Our robotics laboratory develops navigation software for planetary exploration and needs one six-wheeled rover prototype to test it on sand, gravel and rock piles. Our own workshop will build and maintain it. It works outdoors in dry, dusty weather, often far from the people who run it.

The rover must keep its wheels on broken ground, turn on the spot, and free itself from loose sand without help. It needs a stereo view from about eye height and a second view of the ground just ahead of its front wheels. It must carry the computer boards we own: twelve double-height Eurocards (233.35 × 160 mm) and their supply, which fill 21 slots at 20.32 mm. Computers, cameras and sensors draw about 250 W. A person walking behind must be able to stop the rover with a cord, and releasing the stop must not restart it.

| Target | Value |
|---|---|
| Quantity | 1 a year |
| Mass, ready to run | 160 kg at most |
| Gate to pass | 1.35 m wide, 2.2 m high |
| Speed on level ground | 0.15 m/s at least |
| Sustained slope | 20° |
| Front axle raised, other wheels on level ground | 150 mm |
| Sideways tilt of either end axle against the middle one | 25° each way |
| Running time, 24 V system | 2 h |
| Main cameras | 1.6 m high and 450 mm apart at least |
| Spare payload beside the main cameras | 0.5 kg |
| Shocks | 3 g vertical, 1 g horizontal |
| Pull on the stop cord (IEC 60947-5-5) | 200 N |
| Parts and workshop time, without our boards | €90,000 |

# The design

**What the ground and the gate ask**

1. **Loads.** The parts add up to about 204 kg with cables (an estimate, to be weighed). I size for that, not for the 160 kg aimed at: 2,001 N, 334 N a wheel, 1.0 kN in a 3 g bump. When the middle pair hangs over a dip, an end wheel takes 1.5 kN in such a bump. A 20° slope takes 2,001 × sin 20° × 0.227 m = 155 N m, or 26 N m a wheel. I allow a rear wheel twice that, 52 N m.

2. **Three axles that follow the ground.** The front half-frame pitches freely about the middle axle, and each end module rolls freely on its beam. The rear half-frame is fixed to the middle axle, which carries the mast. A rocker-bogie would need side beams outside these long wheels; two of 75 mm, clearance included, turn 1.2 m into 1.35 m and fill the gate.

3. **No steering.** Six separate motors turn the rover by speed difference. A steered wheel of this length and cone shape would sweep a circle of about 600 mm, so two abreast leave only 150 mm of the gate for frame, forks and clearance. Steering would also add four drives to the cost.

4. **Levers for loose sand.** Each end axle hangs on a driven 230 mm lever. Swinging ±41°, it moves the axle through 300 mm, so the rover can pull itself along while other wheels hold. Larger wheel motors would only dig deeper.

**Wheels that carry their own drive and battery**

5. **Shell.** A cone runs inward from a cylindrical band, so two wheels leave under 140 mm between them for stones to reach the frame. The cone is 3 mm titanium, the band 1.5 mm. A 1.2 mm cone would begin to dent at about 370 N on a single stone (estimate), against 1.5 kN for a 3 g bump in a dip; 3 mm carries 370 × (3 / 1.2)² = 2,313 N. Only the cone's short foot and shoulder ring are 1.2 mm. Welded aluminium sheet falls back to about 90 MPa, against titanium's 275; it would need 3 × √(275/90) = 5.2 mm, weigh about the same and wear faster.

6. **Drive.** A motor in the fixed axle tube avoids shafts across the free joints. The wheel turns at 3600 / 500 = 7.2 rpm, or 0.17 m/s.

7. **Battery.** Two 12.8 V, 8 Ah lithium iron phosphate blocks sit low in each wheel, 12.6 kg in all. Lead for 2 h at 398 W, four fifths discharged, would weigh about 28 kg at 35 Wh/kg.

**What each axis needs and gets**

| Axis | Needed | Motor and reducer | Bearings and structure |
|---|---|---|---|
| Wheel | 52 N m | 0.21 × 500 × 0.63 = 66 N m; reducer 67 | Tube bends to 114 MPa at 3 g; crossed rollers at its tip |
| Lever | 662 N × 0.151 m + 397 N × 0.40 m = 259 N m | 0.16 × 4160 × 0.48 = 320 N m; reducer 294, so rated 290 | 76 × 4 mm arm: 32 MPa at 500 N m |
| Pitch | Free; 871 N m on its stop at 3 g, levers out | None | 871 / 0.104 = 8.4 kN on a 12 mm bolt in double shear, 37 MPa |
| Roll | Free | None | Hollow 35 mm steel pin, two taper bearings; under 375 MPa at 3 g with the lever out (3.0 kN × 0.40 m) |
| Mast tilt | 1.7 kg × 9.81 × 0.05 m = 0.8 N m | 2 N m | Bought unit, 1.8 kg payload |

**Frames, mast and boxes**

8. **Half-frames.** Milled aluminium cheeks grip 50 × 80 × 3 mm box beams with fitted bolts in reamed holes, so reversing loads don't work the joints loose.

9. **Pitch stops.** They stand at 14° nose-up and 35° nose-down. Beyond 14° the front case closes on the gyro; about 15 mm is left (an estimate, to be tried). Drawing both levers in raises the end axles by 56 mm and gives 11° more at the foot of a slope. The controller slows the wheels to a third from 8° nose-up and halts the rover at 12°. It then draws both levers in while the end wheels roll along, and backs out if that isn't enough.

10. **Mast.** Two 30 × 30 × 2 mm tubes, braced partway up, put the cameras at 1.80 m. One tube would leave no flat frame for the camera electronics.

11. **Computers behind, power in front.** The Eurocards set the rear crate's width. Three 120 mm fans blow down between the boards and out through the floor; about 60 m³/h should get through the thirteen 20 mm holes above the backplane (an estimate, to be tested), so 200 W warms the air by 10 K. In front, the sides and end frames of a catalogue 19-inch case hold chargers and switches, so only flat and folded sheets are left to make.

12. **Stopping.** Stop button, pull switch and computer watchdog act on one safety relay. It drops the drive contactor and the brake supply; only the start button restores them. The cord's bracket is 5 mm sheet: 200 N × 80 mm over its 28 mm net width gives 137 MPa, or about 150 because the cord also pulls below that strip, against about 190.

**How one rover is made**

- Wheel cones and bands: laser-cut and rolled, so their surfaces curve one way only. Feet, rings and end discs: spun. Grousers: folded angles, riveted.
- Hubs, tubes, shafts, gear cases: turned in two chuckings, then drilled in jigs.
- Cheeks, axle housing, junction boxes: milled, with corner radii for the cutter.
- Levers: welded, then faced and bored, because welding pulls them.
- Box walls: laser-cut and folded. Rails, posts and braces: sawn bar.
- No dies or moulds. Both ends use the same roll block, forks, lever and lever drive.

**Bought:** gearmotors with brakes and encoders, strain-wave sets, bearings, seals, batteries, pan-tilt units, cameras, sensors, chargers, case sides and frames, fans, relay and contactor.

**Cables:** wheel leads leave through the axle tubes; at the end axles they hang in a slack loop between the wheels. Bundles run along the beams, with slack at each joint for its stops. Every battery lead has a fuse at each end that a battery can feed.

**Assembly and service**

1. Weld and rivet the wheel shells; weld and machine the levers.
2. Join cheeks, beams and axle housing; fit the middle wheels, then the middle box with its mast.
3. Slide on the roll blocks; add forks, levers and lever drives, then the end wheels. Each wheel is built up from its axle tube: bearing, motor, reducer, shell, batteries, end disc.
4. Mount case and crate; lay the cables.
5. Run each joint to its stops and test the stop circuit with the wheels raised.

Batteries come out through the wheel rim once the end disc is off. A dented shell then follows without disturbing the drive.

**Check against the brief**

| Target | Verdict |
|---|---|
| One a year | Met: simple jigs and formers, no dies or moulds; whether your workshop can spin and argon-weld titanium is to be asked |
| 160 kg | Missed: about 204 kg, estimated. I see no cheap way to save 44 kg: may the rover weigh 230 kg, with 5 kg for thicker bands and a tenth for the estimate? |
| Gate | Met: 1.21 m wide over the wheels' ribs, 1.91 m high |
| 0.15 m/s | Met: 0.17 m/s |
| 20° slope | Torque met on firm ground, 52 of 66 N m; above 12° the levers draw in at the foot, which is enough for 12 + 11 = 23°; grip and the drag of sand to be tested |
| Front axle up 150 mm | Met: 725 × sin 12° = 151 mm where the controller halts the rover; the front lever, drawn in, then makes it 574 × sin 12° + 56 × cos 12° = 174 mm |
| 25° sideways tilt | Met: 30° |
| 2 h | Met on budget: 1,229 Wh × 0.8 / 398 W = 2.47 h; its 143 W for motors and brakes is to be measured on sand |
| Main cameras | Met: 1.80 m high, 500 mm apart |
| 0.5 kg spare | Met: cameras 0.60, antenna 0.25, bar 0.30 and payload 0.50 make 1.65 kg, about 1.7 with screws, on a 1.8 kg head |
| View ahead of the wheels | Met: the front pair tilts 45° down, stands over the wheels' front edge, 0.90 m above the ground, and sees 31° below its axis: ground from 0.90 × tan 14° = 0.22 m on |
| Eurocards | Met: 21 slots |
| Wheels kept on broken ground | Met in dips up to 23°, as above; sharper ones lift the middle pair |
| Far from its crew | Three radio links fitted; range to be tested |
| Turning on the spot, leaving sand | To be tested |
| Shocks | Missed for a wheel band on a single stone: 1.0 kN at 3 g, 1.5 kN in a dip, against 370 × (1.5 / 1.2)² = 578 N (estimate). The band must become 3 mm, like the cone. Met by the sum for a cone: 3 × 500 N = 1.5 kN in a dip against about 2.3 kN (estimate); 1 g horizontal still to be worked out for levers, roll pins and mast; the rest to be tested, sums above |
| Cord pull, no restart | Met by the sum and circuit; to be tested |
| €90,000 | Not costed: parts and hours must be priced before release; served by no steering, catalogue case parts, repeated modules and no dies or moulds |

**Weak spots.** In a dip sharper than 14° the middle wheels lift unless the levers draw in. Only the free roll joints then carry the mast, and it can topple sideways onto someone until a middle wheel or the 30° stops catch it. The controller's halt at 12° guards against this. Whether the rover stops within the last 2° is to be tested with the mast held by ropes, and it can't be released before that; if it fails, the stop circuit needs a pitch switch. Nobody may stand within 2 m of its sides while it drives. The cones' strength is an estimate, and a single stone still dents the 1.5 mm band between its grousers at about 578 N, which a 3 g bump exceeds in any pose (both to be tested), so the shells stay unreleased until the band is thickened. The crate's fans have no filter, so dusty weather isn't met there: one must be added, and the airflow tested with it.

design.py (build123d, millimetres) builds the pieces and their assembly, and ends with product, the parts list, where each made piece names the folder of its shop programs. Its other words: bodies: what moves as one, the first standing still; joins: how the copies of a body hold; joints: a tree, each at 0 in the pose drawn; stops: copies that meet at the end of a range; couples: gears, screws, belts and cables; rolls: how it runs on the floor; cables: drawn only; order: each copy with the way it comes from, and how far; show: about six seconds of the product at work; along: threaded on before the wire is fixed; yearly: how many are made in a year; spec: the ratings, loads, sizes and flows of such a product; drives: what moves each axis; tools: tool points with their payload; tolerances: datums, sizes and fits that matter, by piece. Part 1 of 6:

FILE: design.py
"""X is the rover's right, y its way ahead. Three axles carry six cylinder-and-cone wheels, each with its drive and battery
inside. The front half-frame pitches about the middle axle; each end module rolls on its beam and swings its axle on a lever.
Pitch and roll are free and follow the ground."""

import math
from collections import defaultdict, namedtuple
from contextlib import contextmanager

from build123d import *


# ---------------------------------------------------------------- shop standards

X, Y, Z = Vector(1, 0, 0), Vector(0, 1, 0), Vector(0, 0, 1)
PITCH = {2.5: 0.45, 3: 0.5, 4: 0.7, 5: 0.8, 6: 1, 8: 1.25, 10: 1.5, 12: 1.5}  # ISO coarse threads, and the fine one of a cable gland
CLEARANCE = {2.5: 2.9, 3: 3.4, 4: 4.5, 5: 5.5, 6: 6.6, 8: 9, 10: 11}  # ISO 273, medium
CAP, BUTTON, SUNK = "ISO4762", "ISO7380", "ISO10642"  # cap screws are class 12.9; every screw without a lock nut goes in with threadlocker
FITTED, HEAD_SHIM = "ISO7379", 1  # shoulder screws, 2 wider than their thread, in reamed holes; a shim under the head keeps the shoulder inside the joint
NUT_WASHERS = {8: (8.4, 16, 1.6), 10: (10.5, 20, 2)}  # ISO 7089, 300 HV: at 12 and 19 kN they press on the cheeks with 100 MPa
FITTED_HOLES = [d + 2 for d in NUT_WASHERS]
PEG_D, PEG_L, PEG_TIGHT, PEG_SLIP = 6, 20, 5.98, 6.02  # locating dowels, and their two reamed holes
CLINCH = {3: 4.2, 4: 5.4}  # holes for self-clinching nuts
LEAD_IN = 0.5  # chamfer on turned edges and bearing seats
PILOT = 0.02  # off the radius of a spigot
SEAT = 0.005  # on the radius of a bearing's journal, k5
SLIDE = 0.02  # off the diameter of a journal that its bearing slides on, g6
TIGHT = 0.04  # off the diameter of a bore that grips a bearing's outer ring, P7
RIVET_HOLE, LAP_PLAY = 3.1, 0.2

Screws = namedtuple("Screws", "kind d length grip spots nuts", defaults=[False])  # grip: what lies between head and thread


def sin(angle):
    return math.sin(math.radians(angle))


def cos(angle):
    return math.cos(math.radians(angle))


def facing(way, *points):
    """Places on a face that looks that way."""
    return [Plane(point, z_dir=way).location for point in points]


def bolt_circle(d, count, z, way=Z, start=0):
    return facing(way, *[(d / 2 * cos(a := start + 360 * k / count), d / 2 * sin(a), z) for k in range(count)])


def both(*values):
    return [sign * value for value in values for sign in (-1, 1)]


def row(count, step, middle=0):
    return [middle + step * (k - (count - 1) / 2) for k in range(count)]


def seen_from(frame, screws):
    """The same screws in the coordinates of a piece that stands at frame."""
    return screws._replace(spots=[frame.inverse() * spot for spot in screws.spots])


# ---------------------------------------------------------------- chassis axes

AXLE_H = 227  # over the grousers
WHEELBASE = 725  # with the levers upright; 575 to 875 as they swing
LEVER_L = 230
ROLL_Z = 260  # roll axes above the middle axle
ROLL_UP = ROLL_Z - LEVER_L  # and above the lever's pivot
LEVER_SWING, ROLL_SWING = 43, 30  # to the stop on each side; the controller keeps the levers within 41
# The nose-up stop keeps the front case and wheels clear of the gyro, lid and compass at every roll and lever angle.
# At the foot of a steep slope both levers draw in: that lifts the end axles by 56, and gives 11 degrees more
NOSE_UP, NOSE_DOWN = 14, 35
PAN_SWING, TILT_DOWN, TILT_UP = 160, 45, 30
FRONT_TILT = 25  # the front head looks at the ground

# ---------------------------------------------------------------- wheel shell; z runs out along the axle from the rover's middle

SKIN_T, BAND_T = 0.8, 1.5  # end disc and band; a band grouser at the peak torque bends the band to 140 MPa
CONE_T, SLOPE_T = 1.2, 3  # the cone's foot and shoulder ring; its slope, which one stone between two grousers bends to 180 MPa on a 3 g bump in a dip
BAND_R, BAND_FROM, BAND_TO = 212, 448, 545
CONE_R, CONE_FROM, SHOULDER, LAP_TO = 117, 70, 446, 461
RIM_T, RIM_FROM, RIM_FACE, RIM_BORE = 2, 534, 551, 382
DISC_D, DISC_FACE, DISC_FLAT, DISC_FOOT = 414, 590, 46, 194
SPIN_R = 4
LAP_R, RIM_R = BAND_R - BAND_T - LAP_PLAY - CONE_T / 2, BAND_R + RIM_T / 2 + LAP_PLAY
PLATE_PILOT = 122  # the cone's mouth passes over the drive, so that a dented shell comes off by itself
CONE_LINE = [(PLATE_PILOT / 2 + 0.2, CONE_FROM + CONE_T / 2), (CONE_R, CONE_FROM + CONE_T / 2), (LAP_R, SHOULDER)]
CONE_TAPER = (LAP_R - CONE_R) / (SHOULDER - CONE_LINE[1][1])
CONE_SEAM, WELD_GAP, SHOULDER_FLANGE, SHOULDER_BORE = 79.8, 0.1, 434, 390  # the cone is butt-welded to its foot, and lap-welded on the shoulder ring
RING_INSET = (CONE_T + WELD_GAP) * math.hypot(1, CONE_TAPER)


def on_cone(z, inset=0):
    return LAP_R - CONE_TAPER * (SHOULDER - z) - inset, z


SLOPE_OUT = (SLOPE_T - CONE_T) / 2 / math.hypot(1, CONE_TAPER)  # the slope is flush with its foot inside, and thicker outward
FOOT_LINE = [*CONE_LINE[:2], on_cone(CONE_SEAM - WELD_GAP)]
SLOPE_LINE = [(r + SLOPE_OUT, z - SLOPE_OUT * CONE_TAPER) for r, z in (on_cone(CONE_SEAM), on_cone(SHOULDER))]
SHOULDER_LINE = [(SHOULDER_BORE / 2, SHOULDER_FLANGE), on_cone(SHOULDER_FLANGE, RING_INSET), (LAP_R, SHOULDER + RING_INSET / CONE_TAPER), (LAP_R, LAP_TO)]
RIM_LINE = [(RIM_BORE / 2, RIM_FACE - RIM_T / 2), (RIM_R, RIM_FACE - RIM_T / 2), (RIM_R, RIM_FROM)]
HUB_BORE = 40
DISC_LINE = [(HUB_BORE / 2 + 0.2, DISC_FACE - SKIN_T / 2), (DISC_FLAT, DISC_FACE - SKIN_T / 2), (DISC_FOOT, RIM_FACE + SKIN_T / 2), (DISC_D / 2, RIM_FACE + SKIN_T / 2)]
GROUSERS, RIBS = 16, 8
SLANT = 21  # band grousers of the end axles form chevrons; those of the middle axle are straight
ANGLE_HEEL, ANGLE_TOE, ANGLE_CUT, ANGLE_BEND = 4.5, 5, 5, 2  # flat to each side of the rivets; titanium bends at twice its thickness
Angle = namedtuple("Angle", "length height t rivets crown", defaults=[0])  # crown: the radius of the blade's top, with which a slanted one runs round
BAND_GROUSER, CONE_GROUSER, FACE_RIB = Angle(80, AXLE_H - BAND_R, 2, row(3, 26), 500), Angle(372, 13, 1.2, row(10, 38)), Angle(148, 15, 1.2, row(5, 31))
BAND_MID = 491.5
PLATE_D, PLATE_T, BOSS_D, BOSS_FROM, BOSS_TO = 232, 2, 104, 58, 83  # the inner plate
CAP_D, CAP_T, CAP_BOSS, HALF_WIDTH = 84, 2.5, 48, 600


def on_slope(line, t, count):
    """Places round a spun shell, on its outside, halfway along its slope."""
    (r0, z0), (r1, z1) = line[1:3]
    lean = math.degrees(math.atan2(abs(z1 - z0), r1 - r0))
    lean = lean if z1 < z0 else 180 - lean
    return [Rot(0, 0, 360 * k / count) * Pos((r0 + r1) / 2, 0, (z0 + z1) / 2) * Rot(0, lean, 0) * Pos(0, 0, t / 2) for k in range(count)]


def on_band(r, z, start):
    return [Rot(0, 0, start + 360 * k / GROUSERS) * Pos(r, 0, z) * Rot(0, 90, 0) for k in range(GROUSERS)]


def band_lead(hand):
    """Degrees by which a slanted grouser's middle leads its end at the shoulder."""
    return hand * math.degrees(BAND_GROUSER.length / 2 * sin(SLANT) / BAND_R)


def band_grouser_places(hand):
    return [place * Rot(0, 0, -hand * SLANT) for place in on_band(BAND_R, BAND_MID, band_lead(hand))]


def rivet_places(places, angle, which=slice(None)):
    return [place * Pos(x, 0, angle.t) for place in places for x in angle.rivets[which]]


CONE_GROUSER_PLACES, RIB_PLACES = on_slope(CONE_LINE, 2 * SLOPE_T - CONE_T, GROUSERS), on_slope(DISC_LINE, SKIN_T, RIBS)
LAP_RIVETS = on_band(BAND_R, (BAND_FROM + LAP_TO) / 2, 180 / GROUSERS)
RIM_RIVETS = on_band(RIM_R + RIM_T / 2, (RIM_FROM + BAND_TO) / 2, 180 / GROUSERS)
PLATE_SCREWS = Screws(BUTTON, 4, 6, CONE_T, bolt_circle(164, 6, CONE_FROM + CONE_T))  # reached through the rim
RIM_SCREWS = Screws(BUTTON, 4, 6, SKIN_T, bolt_circle(398, 4 * RIBS, RIM_FACE + SKIN_T, start=45 / RIBS))
HUB_SCREWS = Screws(BUTTON, 6, 10, CAP_T + SKIN_T, bolt_circle(70, 8, DISC_FACE + CAP_T, start=22.5))
PLUG_THREAD = 12

# ---------------------------------------------------------------- wheel drive, in the same frame with +x down

Bearing = namedtuple("Bearing", "bore od width")
INNER_BEARING, HUB_BEARING = Bearing(70, 90, 10), Bearing(50, 72, 12)  # 61814 in a wheel, and a pair of 61910 in a lever's forks
# Crossed rollers keep a wheel's flexspline true to its circular spline, and the thin end disc gives as the tube bends:
# on a 3 g bump that is 28 N m of the bearing's 276, and under 0.01 at the teeth
OUTPUT_BEARING = Bearing(40, 65, 10)
HUB_SEAT = HUB_BEARING.od - TIGHT
PITCH_BEARING, ROLL_BEARING = Bearing(100, 125, 13), Bearing(35, 62, 18)  # 61820 and 32007
WHEEL_SEAL, ROLL_SEAL = Bearing(75, 95, 10), Bearing(45, 62, 8)
Wave = namedtuple("Wave", "od width pcd hole length pitch boss bore boss_pcd proud hub shaft key keyway screw")
WHEEL_WAVE = Wave(85, 10, 75, 4.5, 37, 63.5, 40, 20, 30, 5.2, 25.1, 11, 4, 1.8, 5)  # cup set 25, 100 to 1
WALK_WAVE = Wave(135, 17, 120, 6.6, 53, 101.6, 64, 32, 50, 7.4, 31.4, 14, 5, 2.3, 6)  # cup set 40, 160 to 1
WHEEL_RATIO, WALK_RATIO = 100, 160
Motor = namedtuple("Motor", "gearhead motor brake encoder pilot pcd")  # each stage as diameter and length
WHEEL_MOTOR = Motor((42, 41), (45, 96), (45, 28), (40, 16), 28, 35)
WALK_MOTOR = Motor((52, 40), (68, 28), (56, 16), (40, 10), 32, 40)
DRIVE_PLUG, LEAD_D = (15, 40), 7  # the plugs at the wheel's end of its two leads pass every duct, and the seals there are slit
CLAMP_T, FRICTION_SHIM = 3, 0.2  # on its shim, a flexspline holds 310 N m in a wheel and 1200 on a lever


def cup_depth(wave):
    return wave.length - wave.width - wave.proud


def cup_boss(wave):
    return 0.084 * wave.pitch


def cup_screws(wave, d, length):
    """In the reducer's frame: through clamp ring and flexspline into the output."""
    grip = cup_boss(wave) + CLAMP_T
    return Screws(CAP, d, length, grip, bolt_circle(wave.boss_pcd, 8, grip - cup_depth(wave)))


AXLE_FACE, AXLE_PILOT, AXLE_FLANGE_D, AXLE_FLANGE_T = 41, 64, 104, 8
TUBE_BORE, TUBE_WAIST, TUBE_HEAD, TUBE_END = 50, 55, 68, 500
INNER_BEARING_Z, OUTPUT_BEARING_Z = 70, 563
TUBE_CLIP_Z = BOSS_TO + 1  # a spacer brings the circlip out of the inner plate's bore, for its lugs need 87 clear
HUB_NUT_T, HUB_RELIEF, HUB_SHOULDER, BEARING_CAP_T = 9, 3.5, 47, 4  # KM 8, on M40 x 1.5
FLANGE_D, FLANGE_FROM, FLANGE_TO, FLANGE_FACE = 118, 496, 510, 512
GEAR_CASE_D, GEAR_CASE_NOSE, GEAR_CASE_FOOT, GEAR_CASE_END, HUB_END = 92, 84, 5, 574, 553
WHEEL_GEAR = Pos(0, 0, HUB_END - cup_depth(WHEEL_WAVE)) * Rot(180, 0, 0)  # the reducer's frame
AXLE_SCREWS = Screws(CAP, 6, 20, AXLE_FLANGE_T, bolt_circle(88, 8, AXLE_FACE + AXLE_FLANGE_T, start=22.5))
TUBE_SCREWS = Screws(CAP, 5, 22, FLANGE_FACE - TUBE_END, bolt_circle(59, 6, FLANGE_FACE))
GEARHEAD_SCREWS = Screws(CAP, 4, 20, FLANGE_FACE - TUBE_END, bolt_circle(WHEEL_MOTOR.pcd, 4, FLANGE_FACE, start=45))
GEAR_CASE_SCREWS = Screws(CAP, 5, 16, GEAR_CASE_FOOT, bolt_circle(106, 6, FLANGE_TO + GEAR_CASE_FOOT))
BEARING_CAP_SCREWS = Screws(BUTTON, 4, 10, BEARING_CAP_T, bolt_circle(75, 8, GEAR_CASE_END + BEARING_CAP_T, start=22.5))
SPLINE_SCREWS = Screws(CAP, 4, 18, WHEEL_WAVE.width, bolt_circle(WHEEL_WAVE.pcd, 12, WHEEL_WAVE.width))
WHEEL_CUP_SCREWS = cup_screws(WHEEL_WAVE, 4, 16)
BATTERY, BATTERY_DROP, CRADLE_T, CRADLE_LIP = (151, 65, 94), 63, 3, 16  # two blocks lie foot to foot; they pass under the motor flange, and out through the rim
BATTERY_END = FLANGE_TO + GEAR_CASE_FOOT
BATTERY_START, BATTERY_MID = BATTERY_END - BATTERY[0], BATTERY_END - BATTERY[0] / 2
BATTERY_PLACES = [Plane((BATTERY_DROP + BATTERY[1] / 2, 0, BATTERY_MID), -Z, Y * way).location for way in both(1)]
BATTERY_TAB, BATTERY_TABS, TERMINAL_COVER = (4.8, 0.8, 6), [(60, y, BATTERY[2]) for y in both(22)], (26, 58, 14)
CRADLE_W = 2 * BATTERY[2] + 26
CRADLE_SCREWS = GEAR_CASE_SCREWS._replace(grip=GEAR_CASE_FOOT + CRADLE_T, spots=[spot * Pos(0, 0, CRADLE_T) for spot in GEAR_CASE_SCREWS.spots if spot.position.X > 0])
BATTERY_BOLTS = Screws(CAP, 5, 80, BATTERY[1] + 2 * CRADLE_T, facing(-X, *[(BATTERY_DROP - CRADLE_T, y, BATTERY_MID) for y in both(BATTERY[2] + 5)]), True)  # beside the blocks
LEAD_HOLE_Z, LEAD_HOLE, SENSOR_HOLE, SQUEEZE = 270, 16, 9, 0.8  # a rubber bush is so much wider than its hole, which squeezes its wall by an eighth
LEAD_HOLE_PLACE = facing(X, (TUBE_WAIST / 2, 0, LEAD_HOLE_Z))[0]
SIDES = {"right": Rot(0, 90, 0), "left": Rot(0, 0, 180) * Rot(0, 90, 0)}  # wheel frames on an axle

# ---------------------------------------------------------------- middle axle and half-frames; from the middle axle's centre

HOUSING_W, HOUSING_TOP, HOUSING_BORE, HOUSING_DUCT = 50, 78, 72, 25
HOUSING_WINDOWS = [(-68, 18), (-66, -20), (-48, 54)]
HOUSING_HORN = [(80, 92), (60, HOUSING_TOP)]  # the back of the nose-up stop
CHEEK_T, CHEEK_WEB, EYE_R, CHEEK_RELIEF, CHEEK_RELIEF_END = 20, 5, 72, 3, 125
CHEEK_FACE, WEB_FACE = HOUSING_W / 2 + CHEEK_T, HOUSING_W / 2 + CHEEK_WEB
CHEEK_TOP = [(190, 176), (316, 162)]
CHEEK_TIP = [(78, 52), (128, 120), *CHEEK_TOP, (308, 118), (250, 70), (128, 0)]
LEDGE_T, LEDGE_OUT, POCKET_R = 7, 12, 6  # the flange along a cheek's top edge; the corners between its ribs
CHEEK_POCKETS = [[(195, 166), (252, 160), (252, 87), (195, 108)], [(258, 159), (309, 154), (303, 121), (258, 84)], [(141, 74), (189, 96), (189, 41), (141, 14)]]
CHEEK_WINDOWS = [[(89, 58), (135, 121), (135, 58)], [(141, 80), (141, 124), (189, 166), (189, 102)], [(195, 102), (255, 80), (195, 45)]]
STOP_D, STOP_L, STOP_R, STOP_AT = 22, HOUSING_W + 2 * CHEEK_RELIEF, 104, 10  # the pitch stop: a faced bush on a fitted bolt between the cheeks, its radius and angle
TRACK_R = 81  # arc potentiometer of the pitch hinge
BEAM_W, BEAM_H, BEAM_T, BEAM_RISE, BEAM_L = 50, 80, 3, 28, 270
ROOT_W, ROOT_H, ROOT_L, ROOT_BEVEL = BEAM_W - 2 * BEAM_T - 0.2, 70, 85, 45
BEAM_END, BEAM_FLANGE_T = 440, 10
BEAM = Pos(0, BEAM_END, ROLL_Z - 5) * Rot(BEAM_RISE, 0, 0) * Pos(0, -BEAM_L, 0)  # y runs up the beam from its root
BEAM_BOLTS = Screws(FITTED, 8, 60, 2 * WEB_FACE, [BEAM * spot for spot in facing(X, (WEB_FACE, 20, 14), (WEB_FACE, 22, -22), (WEB_FACE, 76, -24))], True)
LUG_BOLTS = Screws(FITTED, 10, 90, 2 * CHEEK_FACE, facing(X, (CHEEK_FACE, 94, 36), (CHEEK_FACE, 94, -8), (CHEEK_FACE, 120, 18)), True)
PITCH_STOP_BOLT = Screws(FITTED, 10, 90, 2 * CHEEK_FACE, facing(X, (CHEEK_FACE, STOP_R * cos(STOP_AT), STOP_R * sin(STOP_AT))), True)
WIPER = facing(-X, (-CHEEK_FACE, TRACK_R * cos(STOP_AT), TRACK_R * sin(STOP_AT)))
JOURNAL_SCREWS = AXLE_SCREWS._replace(length=35, grip=AXLE_FACE + AXLE_FLANGE_T - HOUSING_W / 2)
NECK_D, NECK_RING, COLLAR_D, COLLAR_FROM, COLLAR_TOP = 78, (84, 90, 97), 100, 108, 152  # the ring: its diameter, from and to
COLLAR_BORE, COLLAR_FLOOR, COLLAR_SEAT = 64, 8, 132
COLUMN_D, COLUMN_BORE, COLUMN_STEP, COLUMN_SLEEVE = 76, 66, 184, 92  # the waist, and the sleeve above it
COLUMN_FLARE, COLUMN_HEAD, COLUMN_TOP = (218, 228), 108, 330
COLUMN_WALL, COLUMN_CAP_T, COLUMN_CAP_SPIGOT = 3, 4, 6
COLUMN_PEG_Y = both(24)  # dowels clock the collar on the housing, and the spine on the cap
REAR = Rot(0, 0, 180)  # the rear half-frame and module are the front ones turned round

# ---------------------------------------------------------------- end module; from the lever's pivot, y outward

PIN_FACE = BEAM_END + BEAM_FLANGE_T - WHEELBASE
BLOCK_W, BLOCK_H, BLOCK_FROM, BLOCK_TO, BLOCK_BORE = 84, 90, -263, -82, 56
BLOCK_TOP = ROLL_UP + BLOCK_H / 2
ROLL = Pos(0, PIN_FACE, ROLL_UP) * Rot(-90, 0, 0)  # z runs along the roll pin from the beam's flange, y down
PIN_FLANGE_D, PIN_FLANGE_T, PIN_L, ROLL_BEARING_Z, BEARING_NUT_T = 100, 10, 170, (25, 135), 11
DOWEL_D, DOWEL_L, DOWEL_R, DOWEL_HOLE, NOTCH_DEPTH = 12, 22, 41, 11.98, 11  # the roll stops: two dowels in the pin's flange run in notches of the block
NOTCH_R = DOWEL_R - 0.5  # of the cutter's path
DOWEL_SPOTS = bolt_circle(2 * DOWEL_R, 2, PIN_FLANGE_T, start=90)
PIN_SCREWS = Screws(CAP, 8, 20, BEAM_FLANGE_T, facing(-Z, *[(x, y, -BEAM_FLANGE_T) for x in both(37) for y in both(20)]))
ROLL_COVER_T, ROLL_COVER_Z = 3, BLOCK_TO - PIN_FACE
ROLL_COVER_SCREWS = Screws(CAP, 4, 12, ROLL_COVER_T, facing(Z, *[(x, y, ROLL_COVER_Z + ROLL_COVER_T) for x in both(32) for y in both(34)]))
POT_D, POT_L, POT_SHAFT, POT_SHAFT_L = 22, 14, 6, 8
DRIVER_R, DRIVER_GAP, DRIVER_HOLE, DRIVER_SLIT = 12, 9, 3.2, 1.2  # a sprung lever on each potentiometer reaches over the gap into a hole in the end of the shaft that it reads
DRIVER_SPOT = facing(-Z, (DRIVER_R, 0, POT_L + DRIVER_GAP))[0]
SET_SCREW = 3  # M3 x 3, in the lever's hub
SET_SCREW_SPOT = facing(-X, (-POT_SHAFT / 2 - SET_SCREW, 0, POT_L + 4))[0]
POT_SCREWS = Screws(BUTTON, 3, 8, ROLL_COVER_T, facing(-Z, (-7.5, 0, -ROLL_COVER_T), (7.5, 0, -ROLL_COVER_T)))
ROLL_POT = Pos(0, 0, ROLL_COVER_Z) * Rot(180, 0, 0)
SENSOR_LEAD = facing(-Z, (0, 21, -ROLL_COVER_T))[0]  # where a potentiometer's lead leaves its cover
DRUM = Rot(0, 0, 180) * Rot(0, 90, 0)  # z runs along the pivot toward the motor can, x down
DRUM_D, FORK_T = 142, 15
FORK_FACE = BLOCK_W / 2 + FORK_T
PIVOT_BEARING_END = BLOCK_W / 2 + HUB_BEARING.width
FORK_SCREWS = Screws(CAP, 8, 30, FORK_T, facing(X, *[(FORK_FACE, y, ROLL_UP + z) for y in (-245, -170, -100) for z in both(36)]))
FORK_PEGS = [(y, ROLL_UP - 36) for y in (-222, -130)]
HORN_R, LEVER_STOP_R, LEVER_STOP_AT, LEVER_STOP_L = 66, 58, 75, 36  # a horn on the lever's head swings between dowels in both forks, so far from the top
LEVER_STOPS = [(way * LEVER_STOP_R * sin(LEVER_STOP_AT), LEVER_STOP_R * cos(LEVER_STOP_AT)) for way in both(1)]
LEAD_CLAMP, LEAD_CLAMP_PLACE = (52, 12, 10), Plane((0, -160, ROLL_UP - BLOCK_H / 2), X, -Z).location  # holds the wheels' leads between the wheels
LEAD_CLAMP_SCREWS = Screws(CAP, 4, 16, LEAD_CLAMP[2], facing(Z, *[(x, 0, LEAD_CLAMP[2]) for x in both(21)]))
LEVER_HEAD_R, ARM_D, ARM_WALL, LEVER_DUCT, ARM_VENT = 42, 76, 4, 25, 3  # 500 N m bend the arm to 32 MPa
LEVER_BORE = HUB_BEARING.bore + 2 * PILOT  # H7
WELD_STOCK = 1  # left on the faces of a lever's hubs, and in its head's bore, until it is welded
FOOT_BORE, FOOT_SEAT = 60, 8  # the foot's tube, and the depth of its seats for the axle tubes' pilots
DUCT_SEAL, DUCT_SEAL_D, DUCT_SEAL_L, DUCT_LEADS = Plane((0, -48, -LEVER_L), X, -Y).location, LEVER_DUCT + 1.4, 10, both(4.5)  # four leads in a square
KEY = (14, 9, 63)  # DIN 6885 A
KEY_DEPTH, KEYWAY_TO = 5.5, 28.8
KEY_SEAT = Plane((0, KEY_DEPTH - HUB_BEARING.bore / 2, 0), Z, -Y)
SHAFT_HEAD, SHAFT_TAIL = 70, -62
WALK_GEAR = Pos(0, 0, SHAFT_HEAD + cup_depth(WALK_WAVE))
SPLINE_SEAT = SHAFT_HEAD + cup_depth(WALK_WAVE)
MOTOR_PLATE_FACE, MOTOR_PLATE_T, DRUM_COVER_END = 132, 8, -88
CAN_D, CAN_BORE, CAN_END, CAN_FLANGE = 84, 75, 236, 106
# The drive's four thin leads leave through an open notch in the can's mouth, between two drum screws, so the can comes off without them
CAN_NOTCH, CAN_NOTCH_AT, GROMMET_L, THIN_LEAD, THIN_LEADS = (16, 8), 75, 10, 2.4, row(4, 3.4)  # wide and deep
CAN_NOTCH_PLACE = Rot(0, 0, CAN_NOTCH_AT) * Pos(0, 0, MOTOR_PLATE_FACE)  # x outward
DRUM_SCREWS = Screws(CAP, 6, 90, MOTOR_PLATE_FACE - FORK_FACE, bolt_circle(WALK_WAVE.pcd, 12, MOTOR_PLATE_FACE))
DRUM_COVER_SCREWS = Screws(CAP, 6, 45, -DRUM_COVER_END - FORK_FACE, bolt_circle(WALK_WAVE.pcd, 6, DRUM_COVER_END, -Z))
WALK_CUP_SCREWS = cup_screws(WALK_WAVE, 6, 20)
WALK_MOTOR_SCREWS = Screws(CAP, 4, 16, MOTOR_PLATE_T, bolt_circle(WALK_MOTOR.pcd, 4, MOTOR_PLATE_FACE - MOTOR_PLATE_T, -Z, 45))
CAN_SCREWS = Screws(CAP, 4, 12, 4, bolt_circle(95, 4, MOTOR_PLATE_FACE + 4, start=45))
LEVER_POT = Pos(0, 0, DRUM_COVER_END + ROLL_COVER_T)
JUNCTION, JUNCTION_ROOM, JUNCTION_Y = (136, 56, 26), (108, 51, 23), -170  # a milled box that the fork plate closes
JUNCTIONS = {way: Pos(way * FORK_FACE, JUNCTION_Y, ROLL_UP) * Rot(0, 0, 90 * way) * Rot(90, 0, 0) for way in both(1)}  # z out of a fork, y up
JUNCTION_PLUG_UP, JUNCTION_PITCH, JUNCTION_MID, FUSE_THREAD = 9, 36, 12, 12
JUNCTION_SOCKETS = facing(Z, *[(x, JUNCTION_PLUG_UP, JUNCTION[2]) for x in row(3, JUNCTION_PITCH)])
JUNCTION_FUSES = [Pos(x, -15.5, JUNCTION[2]) for x in row(2, JUNCTION_PITCH)]
TRUNK_HOLE, TRUNK_HOLES, TRUNK_LEADS = 17, both(13.5), ((9, -3.1), (5.5, 4.6))  # each seal passes a trunk and a battery core, so far off its middle
TRUNK_SPOTS = [Plane((JUNCTION[0] / 2, y, JUNCTION_MID), Y, X).location for y in TRUNK_HOLES]
JUNCTION_BUSHES = [facing(Y * way, (x, way * JUNCTION[1] / 2, JUNCTION_MID))[0] for way, x in ((-1, 40), (1, -18))]  # for the potentiometers' leads
JUNCTION_SCREWS = Screws(CAP, 5, 40, JUNCTION[2], facing(Z, *[(x, 0, JUNCTION[2]) for x in both(61)]))
SUPPORT_T, SUPPORT_W, SUPPORT_Y, SPACER_D = 8, 200, (-215, 66), 22
SUPPORT_TOP = BLOCK_TOP + SUPPORT_T
SUPPORT_POINTS = [(x, y) for x in both(82) for y in SUPPORT_Y]
SUPPORT_SCREWS = Screws(CAP, 8, 22, SUPPORT_T, facing(Z, *[(x, y, SUPPORT_TOP) for x in both(30) for y in (-208, -135)]))

# ---------------------------------------------------------------- front case: 19-inch, 4U; from the middle of its underside

CASE_LIFT = 29
CASE = Pos(0, -70, SUPPORT_TOP + CASE_LIFT)
CASE_W, CASE_L, CASE_H, CASE_BASE_T, CASE_ROOF_T, CASE_COVER_T, CASE_FRAME_T = 534, 520, 214, 3, 1.5, 1, 20
CASE_TOP, CASE_MID = CASE_BASE_T + CASE_H, CASE_BASE_T + CASE_H / 2
CASE_ROOF = (546, 532)
CASE_SKIRT, CASE_SIDE_T, CASE_RECESS = 43, 2, (113, 155, 12)
RACK_U, PANEL_W, PANEL_HOLES, PANEL_OPENING, PANEL_T = 44.45, 482.6, 465, 450, 3  # IEC 60297
PANEL_Y = CASE_L / 2 - 13
PANEL = Pos(0, PANEL_Y, CASE_MID) * Rot(0, 0, 180) * Rot(90, 0, 0)  # z out of the front, y up
CASE_BOLTS = Screws(CAP, 8, 55, CASE_BASE_T + CASE_COVER_T + CASE_LIFT + SUPPORT_T, [CASE.inverse() * spot for spot in facing(Z, *[(x, y, SUPPORT_TOP + CASE_LIFT + CASE_BASE_T + CASE_COVER_T) for x, y in SUPPORT_POINTS])], True)
FRAME_Y = CASE_L / 2 - CASE_FRAME_T / 2
CASE_BASE_SCREWS = Screws(BUTTON, 5, 12, CASE_BASE_T, facing(-Z, *[(x, y, 0) for x in both(230, 80) for y in both(FRAME_Y)]))
CASE_ROOF_SCREWS = Screws(BUTTON, 5, 10, CASE_ROOF_T, facing(Z, *[(x, y, CASE_TOP + CASE_ROOF_T) for x in both(230) for y in both(FRAME_Y)]))
CASE_PORT, CASE_PORT_Z = 9, 84
CASE_SIDE_SCREWS = Screws(SUNK, 5, 30, CASE_FRAME_T, [spot for way in both(1) for spot in facing(Y * way, *[(x, way * CASE_L / 2, CASE_MID + z) for x in both(CASE_W / 2 - CASE_PORT) for z in both(CASE_PORT_Z)])])


def panel_screws(heights):
    return Screws(BUTTON, 6, 10, PANEL_T, facing(Z, *[(x, y, PANEL_T) for x in both(PANEL_HOLES / 2) for y in heights]))


CHARGER_Y, CHARGER_HOLES = (-1.5 * RACK_U, -0.5 * RACK_U), both(15.9)
SWITCH_PANEL_SCREWS = panel_screws(row(2, 76.2, RACK_U))
CHARGER_SCREWS = panel_screws([y + dy for y in CHARGER_Y for dy in CHARGER_HOLES])
# Controls on the switch panel: where, and for those with a threaded bush its diameter
BUSHED = {"Selector switch": (12, [(-99, 40)]), "Toggle switch": (12, [(-36, 24), (-36, 64)]), "Pilot lamp": (12, [(-10, 24), (-10, 64)]), "Stop button": (16, [(34, 44)]),
          "Start button": (12, [(138, 20)])}
BOXED = {"Panel meter": ((42, 26, 8), [(-183, 25), (-183, 65)]), "Hour meter": ((52, 58, 24), [(100, 44)]), "Circuit breaker": ((54, 54, 14), [(183, 44)])}
PANEL_HOLE, INLET_HOLE, BREAKER_POLES = 11, 18, [(x, y) for x in both(7.5) for y in both(14)]  # each lead passes a rubber bush
PANEL_LEADS = [(x + dx, y + dy) for piece, (_, points) in BOXED.items() for x, y in points for dx, dy in (BREAKER_POLES if piece == "Circuit breaker" else [(0, 0)])]
CUP_WASHER = (6.4, 12, 2)
INLET, INLET_AT = (94, 36, 8), (-180, 134)
INLET_PLACE = Pos(CASE_RECESS[2] - CASE_W / 2, *INLET_AT) * Rot(0, 0, -90) * Rot(90, 0, 0)
CASE_FLOOR = CASE_BASE_T + CASE_COVER_T
POWER_UNITS = {"Contactor": ((70, 60, 75), [(190, -150)]), "Converter": ((60, 120, 45), [(-130, -150), (-205, -150)]), "Fuse block": ((120, 50, 40), [(0, -140)]),
               "Safety relay": ((88, 45, 120), [(190, -210)])}
EARTH_LUG_T = 0.8  # paint and anodising are masked round the earth studs, and where covers and panels meet the frames
EARTH_STUDS = {part: Screws(BUTTON, 4, 12, wall + EARTH_LUG_T, [Plane(at, tail, way).location], True) for part, wall, at, tail, way in (
    ("base", CASE_FLOOR, (-200, -226, 0), X, -Z), ("side", CASE_SIDE_T, (CASE_RECESS[2] - CASE_W / 2, -122, INLET_AT[1]), -Y, -X),
    ("back", PANEL_T, (-170, -PANEL_Y - PANEL_T, 60), X, -Y), ("roof", CASE_ROOF_T + CASE_COVER_T, (-10, 110, CASE_TOP + CASE_ROOF_T), Y, Z))}
CASE_GLANDS = [(x, y) for y in (-55, -21) for x in row(4, 32)]
TIE_MOUNT, TIE_MOUNT_AT = (25, 25, 5), (62, -250)
GLAND, GLAND_HOLE = 16, 16.3  # M16 x 1.5
FRONT_HEAD = Pos(0, 210, CASE_TOP + CASE_ROOF_T)


def unit_screws(size, wall, d=4):
    """Two screws from behind a wall into a bought box that stands on it."""
    x, y = (size[0] / 2 - 8, 0) if size[0] >= size[1] else (0, size[1] / 2 - 8)
    return Screws(BUTTON, d, 2 * math.ceil((wall + 4.5) / 2), wall, facing(-Z, (-x, -y, -wall), (x, y, -wall)))


# ---------------------------------------------------------------- computer rack: VME, 7U; from the middle of its underside, y rearward

RACK_LIFT = 45
RACK = Pos(0, -47, SUPPORT_TOP + RACK_LIFT)
RACK_PLATE, RACK_PLATE_T, RACK_ROOF_T, MAT_T, MAT_SLEEVE = (440, 388), 3, 2, 8, 14
# The fans blow through the upper backplane rail, down between the cards and out through the floor
RAIL_VENT, RAIL_VENT_X = 20, row(11, 25) + both(175)
FLOOR_VENTS = [((116, 98), (0, 81))] + [((86, 98), (x, 81)) for x in both(148)]
CRATE_W, CRATE_FROM, CRATE_TO, CRATE_H, CRATE_SIDE_T, CRATE_SHEET_T = 432, -182, 190, 322, 2, 1.5
CRATE_FOOT = RACK_PLATE_T + MAT_T
CRATE_MID, CRATE_TOP = CRATE_FOOT + CRATE_H / 2, CRATE_FOOT + CRATE_H
RACK_TOP = CRATE_TOP + MAT_T + RACK_ROOF_T
RAIL_T, RAIL_H, SLOT, CARD_H, CARD_L, CARD_T, CRATE_DEPTH = 10, 36, 20.32, 233.35, 160, 1.6, 175.6  # IEEE 1101 double Eurocard; the depth from panel seat to backplane
RAIL_Z = CRATE_H / 2 - CRATE_SHEET_T - RAIL_H / 2
RAIL_Y = (CRATE_TO - 14, CRATE_TO - 14 + RAIL_T - CRATE_DEPTH)
CARD_FACE, CARD_PANEL_T, CARD_SCREW_Z = RAIL_Y[0] + RAIL_T / 2, 2.5, 127.9
BACKPLANE_Y = RAIL_Y[1] - RAIL_T / 2
CARDS = [("Rack supply", 5)] + [("Interface board", 1)] * 4 + [("Processor board", 2)] * 4 + [("Interface board", 1)] * 4
CARD_X = [SLOT * (sum(n for _, n in CARDS[:k]) + slots / 2 - 10.5) for k, (_, slots) in enumerate(CARDS)]
CARD_EDGE, CARD_PLUG, CARD_PLUG_Z, CARD_REACH, CARD_SOCKET = 4, (11, 94, 15), both(66.7), 170, (8.5, 85, 11.6)  # DIN 41612 type C
POWER_PLUG, POWER_SOCKET, BLADE_SLOT = (14.8, 94, 15), (12.4, 85, 11.6), (5, 1, 9)  # the supply's DIN 41612 type H15, 15 A a contact
SUPPLY_SLOTS, POWER_TERMINAL, POWER_TERMINAL_Z = CARDS[0][1], (26, 16, 14), 70  # the 24 V comes in behind the supply's sockets
GUIDE_X = [x + slots * SLOT / 2 - 0.2 - CARD_EDGE for x, (_, slots) in zip(CARD_X, CARDS)]
GUIDE_W, GUIDE_GROOVE, GUIDE_HOLE, GUIDE_PEG_L = 6, 2, 3.2, 4  # IEEE 1101.1 guides above and below each card
RAIL_EDGE = CRATE_MID - RAIL_Z + RAIL_H / 2


def card_screw_points(slots):
    return [(x, z) for x in sorted(set(both(SLOT * (slots - 1) / 2))) for z in both(CARD_SCREW_Z)]


CARD_SCREWS = Screws(CAP, 2.5, 10, CARD_PANEL_T, facing(Y, *[(middle + x, CARD_FACE + CARD_PANEL_T, CRATE_MID + z) for middle, (_, slots) in zip(CARD_X, CARDS) for x, z in card_screw_points(slots)]))
BACKPLANE_SCREWS = Screws(CAP, 3, 10, 3, facing(-Y, *[(x, BACKPLANE_Y - 3, CRATE_MID + z) for x in row(6, 4 * SLOT) for z in both(CARD_SCREW_Z)]))
CRATE_FACE = CRATE_W / 2 + CRATE_SIDE_T
RAIL_SCREWS = Screws(BUTTON, 5, 12, CRATE_SIDE_T, [spot for way in both(1) for spot in facing(X * way, *[(way * CRATE_FACE, y, CRATE_MID + z) for y in RAIL_Y for z in both(RAIL_Z - 4, RAIL_Z + 11)])])
SHEET_SCREWS = Screws(BUTTON, 4, 10, CRATE_SHEET_T, [spot for way in both(1) for spot in facing(Z * way, *[(x, y, CRATE_MID + way * CRATE_H / 2) for x in both(150) for y in RAIL_Y])])
FAN_WALL_T, FAN_WALL_LIP, FAN, FAN_T, FAN_Z, FAN_X = 2, 24, 120, 25, 252, row(3, 130)
GRILLE_HOLE, GRILLE_PITCH, GRILLE_CORNER = 6, 8, 42
WALL_SEAM, WALL_GAP, SEAM_BAR = 116, 3, (420, 6, 30)  # the forward wall is three panels on a bar
LOWER_SEAM, LOWER_GAP = -70, 1  # between the two lower ones
WALL_HOLE, WALL_HOLES = 3.4, [(x, z) for x in both(205) for z in row(4, 52, 225)]  # spare fixing holes in the fan wall
SEAM_SCREWS = Screws(BUTTON, 4, 8, FAN_WALL_T, facing(-Y, *[(x, CRATE_FROM, WALL_SEAM + z) for x in both(190) + row(2, 20, LOWER_SEAM) for z in both(9)]))
SIDE_HOLE, SIDE_HOLE_Y = 4.5, [RAIL_Y[1] + 30 * k for k in range(-5, 5) if k]  # spare places for the rails
SIDE_SPARES = [(-70, 298), (-10, 290), (35, 290), (-40, 258)]
FAN_WALL_SCREWS = Screws(BUTTON, 4, 10, CRATE_SIDE_T + FAN_WALL_T, [spot for way in both(1) for spot in facing(X * way, *[(way * CRATE_FACE, CRATE_FROM + 15, z) for z in (24, 86, 172, 320)])], True)
FAN_SCREWS = Screws(BUTTON, 4, 12, FAN_WALL_T, facing(-Y, *[(x + dx, CRATE_FROM, FAN_Z + dz) for x in FAN_X for dx in both(52.5) for dz in both(52.5)]))
RACK_INLETS, RIBBON_SLOT = [(-165, 55), (-130, 55)], (150, 146)
RACK_BOLTS = Screws(CAP, 8, 80, RACK_LIFT + SUPPORT_T + CRATE_FOOT + CRATE_SHEET_T, [RACK.inverse() * spot for spot in facing(Z, *[(x, y, SUPPORT_TOP + RACK_LIFT + CRATE_FOOT + CRATE_SHEET_T) for x, y in SUPPORT_POINTS])], True)
HANDLE_D, HANDLE_L, HANDLE_H, HANDLE_X = 10, 250, 42, 232

HANDLE_SCREWS = Screws(BUTTON, 4, 10, CRATE_SIDE_T, facing(-Y, *[(x, CRATE_TO - CRATE_SIDE_T, CRATE_MID + z) for x in both(HANDLE_X) for z in both(HANDLE_L / 2)]))
STRAP_W, STRAP_T, STRAP_Y = 22, 1.5, (-140, 88)
RADIO, RADIO_AT, WHIP_X, BRACKET_T = (84, 40, 136), (112, -122), 26, 2
RADIO_PLACE = Pos(RADIO_AT[0], RADIO_AT[1] - RADIO[1] / 2, RACK_TOP + 8 + RADIO[2] / 2) * Rot(0, 0, 180) * Rot(90, 0, 0)
BRACKET_BOLTS = Screws(BUTTON, 4, 10, BRACKET_T + RACK_ROOF_T, facing(Z, *[(x, RADIO_AT[1] - 42, RACK_TOP + BRACKET_T) for x in row(2, 24, RADIO_AT[0])]), True)
MODEM, MODEM_PLACE = (116, 82, 26), Pos(142, 145, RACK_TOP)
SIDE_BOX, SIDE_BOX_PLACE = (74, 50, 24), Pos(CRATE_FACE, -88, 284) * Rot(0, 0, 90) * Rot(90, 0, 0)
LOOSE_PLUGS = [(245, 150, -70), (170, 270, -40), (-56, 270, -120)]  # service leads hang here
PULL_STOP, PULL_STOP_PLACE = (108, 54, 26), Plane((-300, CRATE_TO - 4, 28), -X, Y).location
PULL_GUARD, PULL_KNOB_D, PULL_KNOB_TOP = 58, 42, 66
SWITCH_BRACKET_T, SWITCH_BRACKET_Z = 5, (8, 56, 93)
SWITCH_BRACKET_BOLTS = Screws(BUTTON, 4, 16, SWITCH_BRACKET_T + CRATE_SIDE_T, facing(X, *[(-CRATE_W / 2, y, z) for y in (134, 162) for z in (65, 85)]), True)

# ---------------------------------------------------------------- middle box and mast; from the middle axle's centre

SPINE_T, SPINE_W, SPINE_FROM, SPINE_TO, SPINE_TOP = 5, 190, -141, 140, 485
SPINE_FLOOR, SPINE_FACE = COLUMN_TOP + SPINE_T, SPINE_W / 2 + SPINE_T
TIE_ROD_L, TIE_ROD_PROUD = 290, 12  # inside the column
TIE_RODS = Screws("ROD", 8, TIE_ROD_L - TIE_ROD_PROUD, SPINE_FLOOR - HOUSING_TOP, facing(Z, *[(x, y, SPINE_FLOOR) for x in both(15) for y in both(22)]))
BAR, FOOT_Z, LID_Z, LID_T, LID_W, LID_FROM, LID_TO = 25, 345, 571, 3, 462, -133, 163
LID_TOP = LID_Z + LID_T
POST = 20
POST_X, POST_Y = SPINE_W / 2 - POST / 2, (SPINE_TO - POST / 2, -92)
POST_SCREWS = Screws(BUTTON, 6, 16, SPINE_T, [spot for way in both(1) for spot in facing(X * way, *[(way * SPINE_FACE, y, z) for y in POST_Y for z in (362, 450)])])
LID_SCREWS = Screws(SUNK, 4, 12, LID_T, facing(Z, *[(x, y, LID_TOP) for x in both(POST_X) for y in POST_Y]))
OUTRIGGER_T, OUTRIGGER_END, OUTRIGGER_Z = 5, -392, (425, 562)
OUTRIGGER_SCREWS = Screws(BUTTON, 6, 16, OUTRIGGER_T, facing(Y, *[(x, SPINE_TO + OUTRIGGER_T, z) for x in both(POST_X) for z in (474, 520)]))
GYRO_D, GYRO_H, GYRO_PLACE = 90, 94, Pos(-340, SPINE_TO + OUTRIGGER_T, 513) * Rot(0, 0, 180) * Rot(90, 0, 0)
GYRO_FOOT = (50, 60, 20)
GYRO_HOLES = facing(-Z, *[(x, y, 0) for x in both(16) for y in both(22)])
CAGE, CAGE_T, CAGE_Y, CAGE_Z = (236, 214, 103), 2, 14, 444
CAGES = {"right": Pos(SPINE_FACE + CAGE[2], CAGE_Y, CAGE_Z) * Rot(0, 0, 90) * Rot(90, 0, 0), "left": Pos(-SPINE_FACE - CAGE[2], CAGE_Y, CAGE_Z) * Rot(0, 0, -90) * Rot(90, 0, 0)}  # z out of the face
PILLAR_POINTS, PILLAR_L = [(x, y) for x in both(88) for y in (-52, -88)], CAGE[2] - CAGE_T
CAGE_SCREWS = Screws(BUTTON, 5, 12, CAGE_T, facing(Z, *[(x, y, 0) for x, y in PILLAR_POINTS]))
PILLAR_SCREWS = Screws(BUTTON, 5, 16, SPINE_T, facing(-Z, *[(x, y, -CAGE[2] - SPINE_T) for x, y in PILLAR_POINTS]))
SOCKET_POINTS, SOCKET_THREAD, SOCKET_L = [(x, -70) for x in row(3, 48)], 22, 52
# Under the left cards: a meter, its selector, a switch, and a perforated field between the pillars' screws
CAGE_METER, CAGE_CONTROLS = (-52, -72), {"Selector switch": (36, -60), "Toggle switch": (40, -90)}
VENT_HOLE, VENT_POINTS = 6, [(x, y) for x in row(6, 9, 85) for y in row(6, 9, -66) if all(math.dist((x, y), point) > 8.5 for point in PILLAR_POINTS)]
PLUG_PLATE, PLUG_PLATE_T, PLUG_PLATE_Z, PLUG_PLATE_TOP = (148, 100, 36), 3, 274, 368  # carries the left sockets, beside the column's head
PLUG_PLATE_FACE = SPINE_FACE + PLUG_PLATE_T
PLUG_PLATE_PLACE = Pos(-PLUG_PLATE_FACE, CAGE_Y, PLUG_PLATE_Z) * Rot(0, 0, -90) * Rot(90, 0, 0)
PLUG_PLATE_BOLTS = Screws(BUTTON, 5, 16, PLUG_PLATE_T + SPINE_T, facing(Z, *[(x, 357 - PLUG_PLATE_Z, 0) for x in both(34)]), True)
PLUG_DUCT, PLUG_DUCT_AT = 24, (-65, CAGE_Y, SPINE_FLOOR)
SERVO_PITCH, SERVO_Y, SERVO_PLATE, SERVO_BOARD, STANDOFF_D, STANDOFF_L = 52, 30, (51, 138, 2), (46, 110, 1.6), CLINCH[3], 10
SERVO_PLACES = [Pos(x, SERVO_Y, 0) for x in row(4, SERVO_PITCH)]
SERVO_CARDS = ["Servo board"] * 3 + ["Lever servo board"]  # in each cage
SERVO_POINTS = [(x, y) for x in both(18) for y in both(50)]
SERVO_PLATE_SCREWS = Screws(BUTTON, 3, 6, SERVO_PLATE[2], facing(Z, *[(0, y, SERVO_PLATE[2]) for y in both(63)]))
BOARD_PLACE = Pos(0, 0, SERVO_PLATE[2] - STANDOFF_L) * Rot(0, 180, 0)  # parts face into the cage
BOARD_SCREWS = Screws(CAP, 3, 6, SERVO_BOARD[2], facing(Z, *[(x, y, SERVO_BOARD[2]) for x, y in SERVO_POINTS]))
TERMINAL, TERMINAL_POINTS, TERMINAL_POLES, TERMINAL_PITCH = (12, 42, 30), [(-10, 22), (10, -22)], 8, 5.08
SPINE_WINDOW, SPINE_WINDOW_Z = (130, 92), 418
BUS_BLOCK, BUS_BLOCK_PLACE = (140, 40, 44), Pos(0, 80, SPINE_FLOOR)
TIE_Z = (1170, 1400)  # cable ties on the left upright
MAST, MAST_T, MAST_X, MAST_Y, MAST_TOP, MAST_PLATE_T = 30, 2, 80, -126, 1462, 5
MAST_GAP, BRACE_Z, STAND_Y, STAND_X = 2 * MAST_X - MAST, 822.5, 62, 62.5
MAST_BOLTS = Screws(BUTTON, 6, 45, SPINE_T + MAST, [spot for way in both(1) for spot in facing(X * way, *[(way * SPINE_FACE, MAST_Y, z) for z in (360, 415, 470)])], True)
RUNG_SCREWS = Screws(BUTTON, 6, 45, MAST, [spot for way in both(1) for spot in facing(X * way, *[(way * (MAST_X + MAST / 2), MAST_Y, z) for z in (BRACE_Z, MAST_TOP - BAR / 2)])])
SHELF_Z, SHELF_T = (900, 1150), 2
SHELF_BOLTS = Screws(BUTTON, 6, 40, MAST + SHELF_T, [spot for way in both(1) for spot in facing(X * way, *[(way * (MAST_X + MAST / 2), MAST_Y, z) for z in row(2, 200, sum(SHELF_Z) / 2)])], True)
SLEEVE_D, SLEEVE_L = 10, MAST - MAST_T  # each screw clamps the upright's far wall through a sleeve
SLEEVE_SPOTS = RUNG_SCREWS.spots + SHELF_BOLTS.spots + [spot * Pos(0, 0, -MAST_BOLTS.grip) * Rot(180, 0, 0) for spot in MAST_BOLTS.spots]
SHELF = Pos(0, MAST_Y - MAST / 2, sum(SHELF_Z) / 2) * Rot(90, 0, 0)  # z out of its rear face
MAST_UNITS = {"Head controller": ((120, 76, 44), [(0, 84)]), "Video amplifier": ((56, 112, 36), [(32, -18)]), "Video switch": ((56, 84, 42), [(-32, -4)]), "Supply filter": ((110, 40, 34), [(0, -102)])}
UNIT_PLUGS = {"Head controller": 2, "Video amplifier": 2, "Video switch": 2, "Supply filter": 6}
LINK_SCREWS = Screws(BUTTON, 6, 40, BAR, facing(-Y, (0, MAST_Y - BAR / 2, BRACE_Z)) + facing(Y, (0, STAND_Y + BAR / 2, BRACE_Z)))
STAND_TOP_SCREWS = Screws(BUTTON, 6, 40, BAR, facing(Z, *[(x, STAND_Y, BRACE_Z + BAR / 2) for x in both(STAND_X)]))
STAND_FOOT_SCREWS = Screws(BUTTON, 6, 16, LID_T, facing(-Z, *[(x, STAND_Y, LID_Z) for x in both(STAND_X)]))
LID_UNITS = {"Satellite receiver": ((140, 88, 228), [(0, -62)]), "Compass": ((78, 68, 54), [(182, 106)])}
INCLINOMETER, RAMP_X, RAMP_FROM, RAMP_L, RAMP_RISE, RAMP_FOOT = (64, 110, 56), -124, 28, 120, 25, 40  # its ramp rises to the rear; the controller takes that angle off
RAMP = Pos(RAMP_X, RAMP_FROM, LID_TOP + BRACKET_T / 2) * Rot(-RAMP_RISE, 0, 0)
INCLINOMETER_PLACE = RAMP * Pos(0, -RAMP_L / 2, BRACKET_T / 2)
RAMP_BOLTS = Screws(BUTTON, 4, 12, BRACKET_T + LID_T, facing(Z, *[(x, RAMP_FROM + RAMP_FOOT - 8, LID_TOP + BRACKET_T) for x in row(2, 36, RAMP_X)]), True)
INTERFACE, INTERFACE_X, INTERFACE_Z = (70, 150, 66), -140, 428  # a tray on two pillars, behind the left cage
INTERFACE_FACE = Pos(INTERFACE_X, CAGE_Y - CAGE[0] / 2 - INTERFACE[2], INTERFACE_Z) * Rot(90, 0, 0)
INTERFACE_POINTS, INTERFACE_PILLAR_L = [(0, y) for y in both(63)], INTERFACE[2] - CAGE_T
INTERFACE_SCREWS = Screws(BUTTON, 5, 12, CAGE_T, facing(Z, *[(x, y, 0) for x, y in INTERFACE_POINTS]))
INTERFACE_FOOT_SCREWS = Screws(BUTTON, 5, 12, CAGE_T, facing(-Z, *[(x, y, -INTERFACE[2] - CAGE_T) for x, y in INTERFACE_POINTS]))
RIBBON_HEADER, RIBBON_HEADER_X = (9, 71, 22), row(3, 14)  # IEC 60603-13, 50 ways: left cards, rack, right cards
MAST_HEAD = Pos(0, MAST_Y, MAST_TOP + MAST_PLATE_T)

# ---------------------------------------------------------------- stereo heads; from the pan-tilt unit's foot

PAN_BASE, TILT_Z, BRACKET_TOP, STEPPER, KNOB_D = (76, 50, 43), 93, 130, 38, 26
HEAD_FOOT_X, BAR_W, BAR_T = both(25), 30, 6
MAST_BAR_L, MAST_STEREO, FRONT_BAR_L, FRONT_STEREO, ANTENNA_X = 610, 500, 330, 260, 85
MAST_CAMERA, FRONT_CAMERA, LENS_L = (48, 116, 44), (52, 84, 48), 32  # C-mount lenses
MAST_HOOD, FRONT_HOOD, FRONT_CAMERA_FOOT = 40, 54, -34
ADJUSTER, ADJUSTER_FRONT, ADJUSTER_PLATE, ADJUSTER_POSTS = (56, 92, 18), 15, (8, 5), [(x, -68) for x in both(17)]  # the plates: lower and upper
ADJUSTER_TOP = 80
ADJUSTER_SCREWS = Screws(BUTTON, 4, 10, ADJUSTER_PLATE[1], facing(-Z, *[(0, y, ADJUSTER[2] - ADJUSTER_PLATE[1]) for y in row(2, 16, FRONT_CAMERA_FOOT)]))
MAST_HEAD_SCREWS = Screws(CAP, 6, 40, BAR + MAST_PLATE_T, facing(-Z, *[(x, 0, -BAR - MAST_PLATE_T) for x in HEAD_FOOT_X]))
FRONT_HEAD_SCREWS = Screws(CAP, 6, 12, CASE_ROOF_T + CASE_COVER_T, facing(-Z, *[(x, 0, -CASE_ROOF_T - CASE_COVER_T) for x in HEAD_FOOT_X]))
BAR_SCREWS = Screws(BUTTON, 4, 12, BAR_T, facing(Z, *[(x, 0, BRACKET_TOP + BAR_T) for x in both(18)]))
MAST_CAMERA_SCREWS = Screws(BUTTON, 4, 12, BAR_T, facing(Z, *[(x, y, BRACKET_TOP + BAR_T) for x in both(MAST_STEREO / 2) for y in both(8)]))
FRONT_CAMERA_SCREWS = Screws(BUTTON, 4, 12, BAR_T, facing(-Z, *[(x, y, BRACKET_TOP) for x in both(FRONT_STEREO / 2) for y in both(8)]))
ANTENNA_SCREW = Screws(CAP, 6, 16, BAR_T, facing(-Z, (ANTENNA_X, 0, BRACKET_TOP)))


# ================================================================ features that many pieces share

UP, DOWN = (Align.CENTER, Align.CENTER, Align.MIN), (Align.CENTER, Align.CENTER, Align.MAX)


def drill(d, spots, depth):
    with Locations(*spots):
        Cylinder(d / 2, depth, align=DOWN, mode=Mode.SUBTRACT)


def deeper(spots, depth):
    return [spot * Pos(0, 0, -depth) for spot in spots]


def clearance_holes(*sets):
    for screws in sets:
        drill(screws.d + 2 if screws.kind == FITTED else CLEARANCE[screws.d], screws.spots, screws.grip)
        if screws.kind == SUNK:
            with Locations(*screws.spots):
                Cone(screws.d / 2, 1.12 * screws.d, 0.62 * screws.d, align=DOWN, mode=Mode.SUBTRACT)


def thread_depth(screws):
    return math.ceil(screws.length - screws.grip + 2 * PITCH[screws.d])


def tapped_holes(*sets):
    for screws in sets:
        mouths, pitch = deeper(screws.spots, screws.grip), PITCH[screws.d]
        drill(screws.d, mouths, thread_depth(screws))
        drill(round(screws.d - pitch, 1), mouths, thread_depth(screws) + 2 * pitch)


def clinch_holes(screws, t):
    drill(CLINCH[screws.d], deeper(screws.spots, screws.grip), t)


def placed(frames, screws):
    """The screws of several units, gathered in the coordinates of what carries them."""
    return screws._replace(spots=[frame * spot for frame in frames for spot in screws.spots])


def block(size, at=(0, 0, 0), align=UP, mode=Mode.ADD):
    with Locations(at):
        Box(*size, align=align, mode=mode)


def rod(d, length, at=(0, 0, 0), way=Z, mode=Mode.ADD):
    with Locations(*facing(way, at)):
        Cylinder(d / 2, length, align=UP, mode=mode)


def outline(points, plane=Plane.XY, radius=0):
    with BuildSketch(plane) as shape:
        Polygon(*points, align=None)
        if radius:
            fillet(shape.vertices(), radius)
    return shape.sketch


def plate(size, at=(0, 0, 0), radius=2):
    """A flat rectangle with round corners, its underside at at."""
    with BuildSketch(Plane(at)) as shape:
        RectangleRounded(size[0], size[1], radius)
    extrude(shape.sketch, amount=size[2])


def windows(t, z, *cuts, radius=12):
    """Cuts through a plate whose underside is at z; each is a size and a middle."""
    with BuildSketch(Plane.XY.offset(z)) as shapes:
        for size, at in cuts:
            with Locations(at):
                RectangleRounded(*size, radius)
    extrude(shapes.sketch, amount=t, mode=Mode.SUBTRACT)


def turn(*points, edge=LEAD_IN):
    """Revolves a half section, given anticlockwise as (diameter, z). Square outside corners get the lead-in, unless a point is marked sharp by a third value."""
    corners, section = [Vector(p[0] / 2, p[1]) for p in points], []
    for point, before, here, after in zip(points, corners[-1:] + corners, corners, corners[1:] + corners[:1]):
        come, go = here - before, after - here
        cut = min(edge, come.length / 2.5, go.length / 2.5)
        if here.X and len(point) == 2 and come.normalized().cross(go.normalized()).Z > 0.99:
            section += [here - come.normalized() * cut, here + go.normalized() * cut]
        else:
            section.append(here)
    revolve(outline([(p.X, p.Y) for p in section], Plane.XZ), axis=Axis.Z)


def bent(line, t, plane, radius=None):
    """The section of a sheet of thickness t along its middle line, with inside radius t unless given."""
    points, radius = [Vector(*p) for p in line], radius or t
    normals = [Z.cross(b - a).normalized() for a, b in zip(points, points[1:])]
    mitres = [(a + b) / (1 + a.dot(b)) for a, b in zip(normals[:1] + normals, normals + normals[-1:])]
    left, right = ([p + m * way * t / 2 for p, m in zip(points, mitres)] for way in (1, -1))
    with BuildSketch(plane) as section:
        Polygon(*[(p.X, p.Y) for p in right + left[::-1]], align=None)
        for k in range(1, len(points) - 1):
            inner, outer = (left[k], right[k]) if normals[k - 1].cross(normals[k]).Z > 0 else (right[k], left[k])
            fillet(section.vertices().sort_by_distance(inner)[0], radius)
            fillet(section.vertices().sort_by_distance(outer)[0], radius + t)
    return section.sketch


def lead_in(part, d):
    """Chamfers the open mouths of a bore."""
    def is_mouth(rim):
        wall = rim @ 0.3 + (rim @ 0.3 - rim.arc_center).normalized() * 0.2
        return not all(part.solid().is_inside(wall + rim.normal() * way) for way in both(0.2))

    chamfer([rim for rim in part.edges().filter_by(GeomType.CIRCLE) if abs(rim.radius - d / 2) < 0.01 and rim.is_closed and is_mouth(rim)], LEAD_IN)
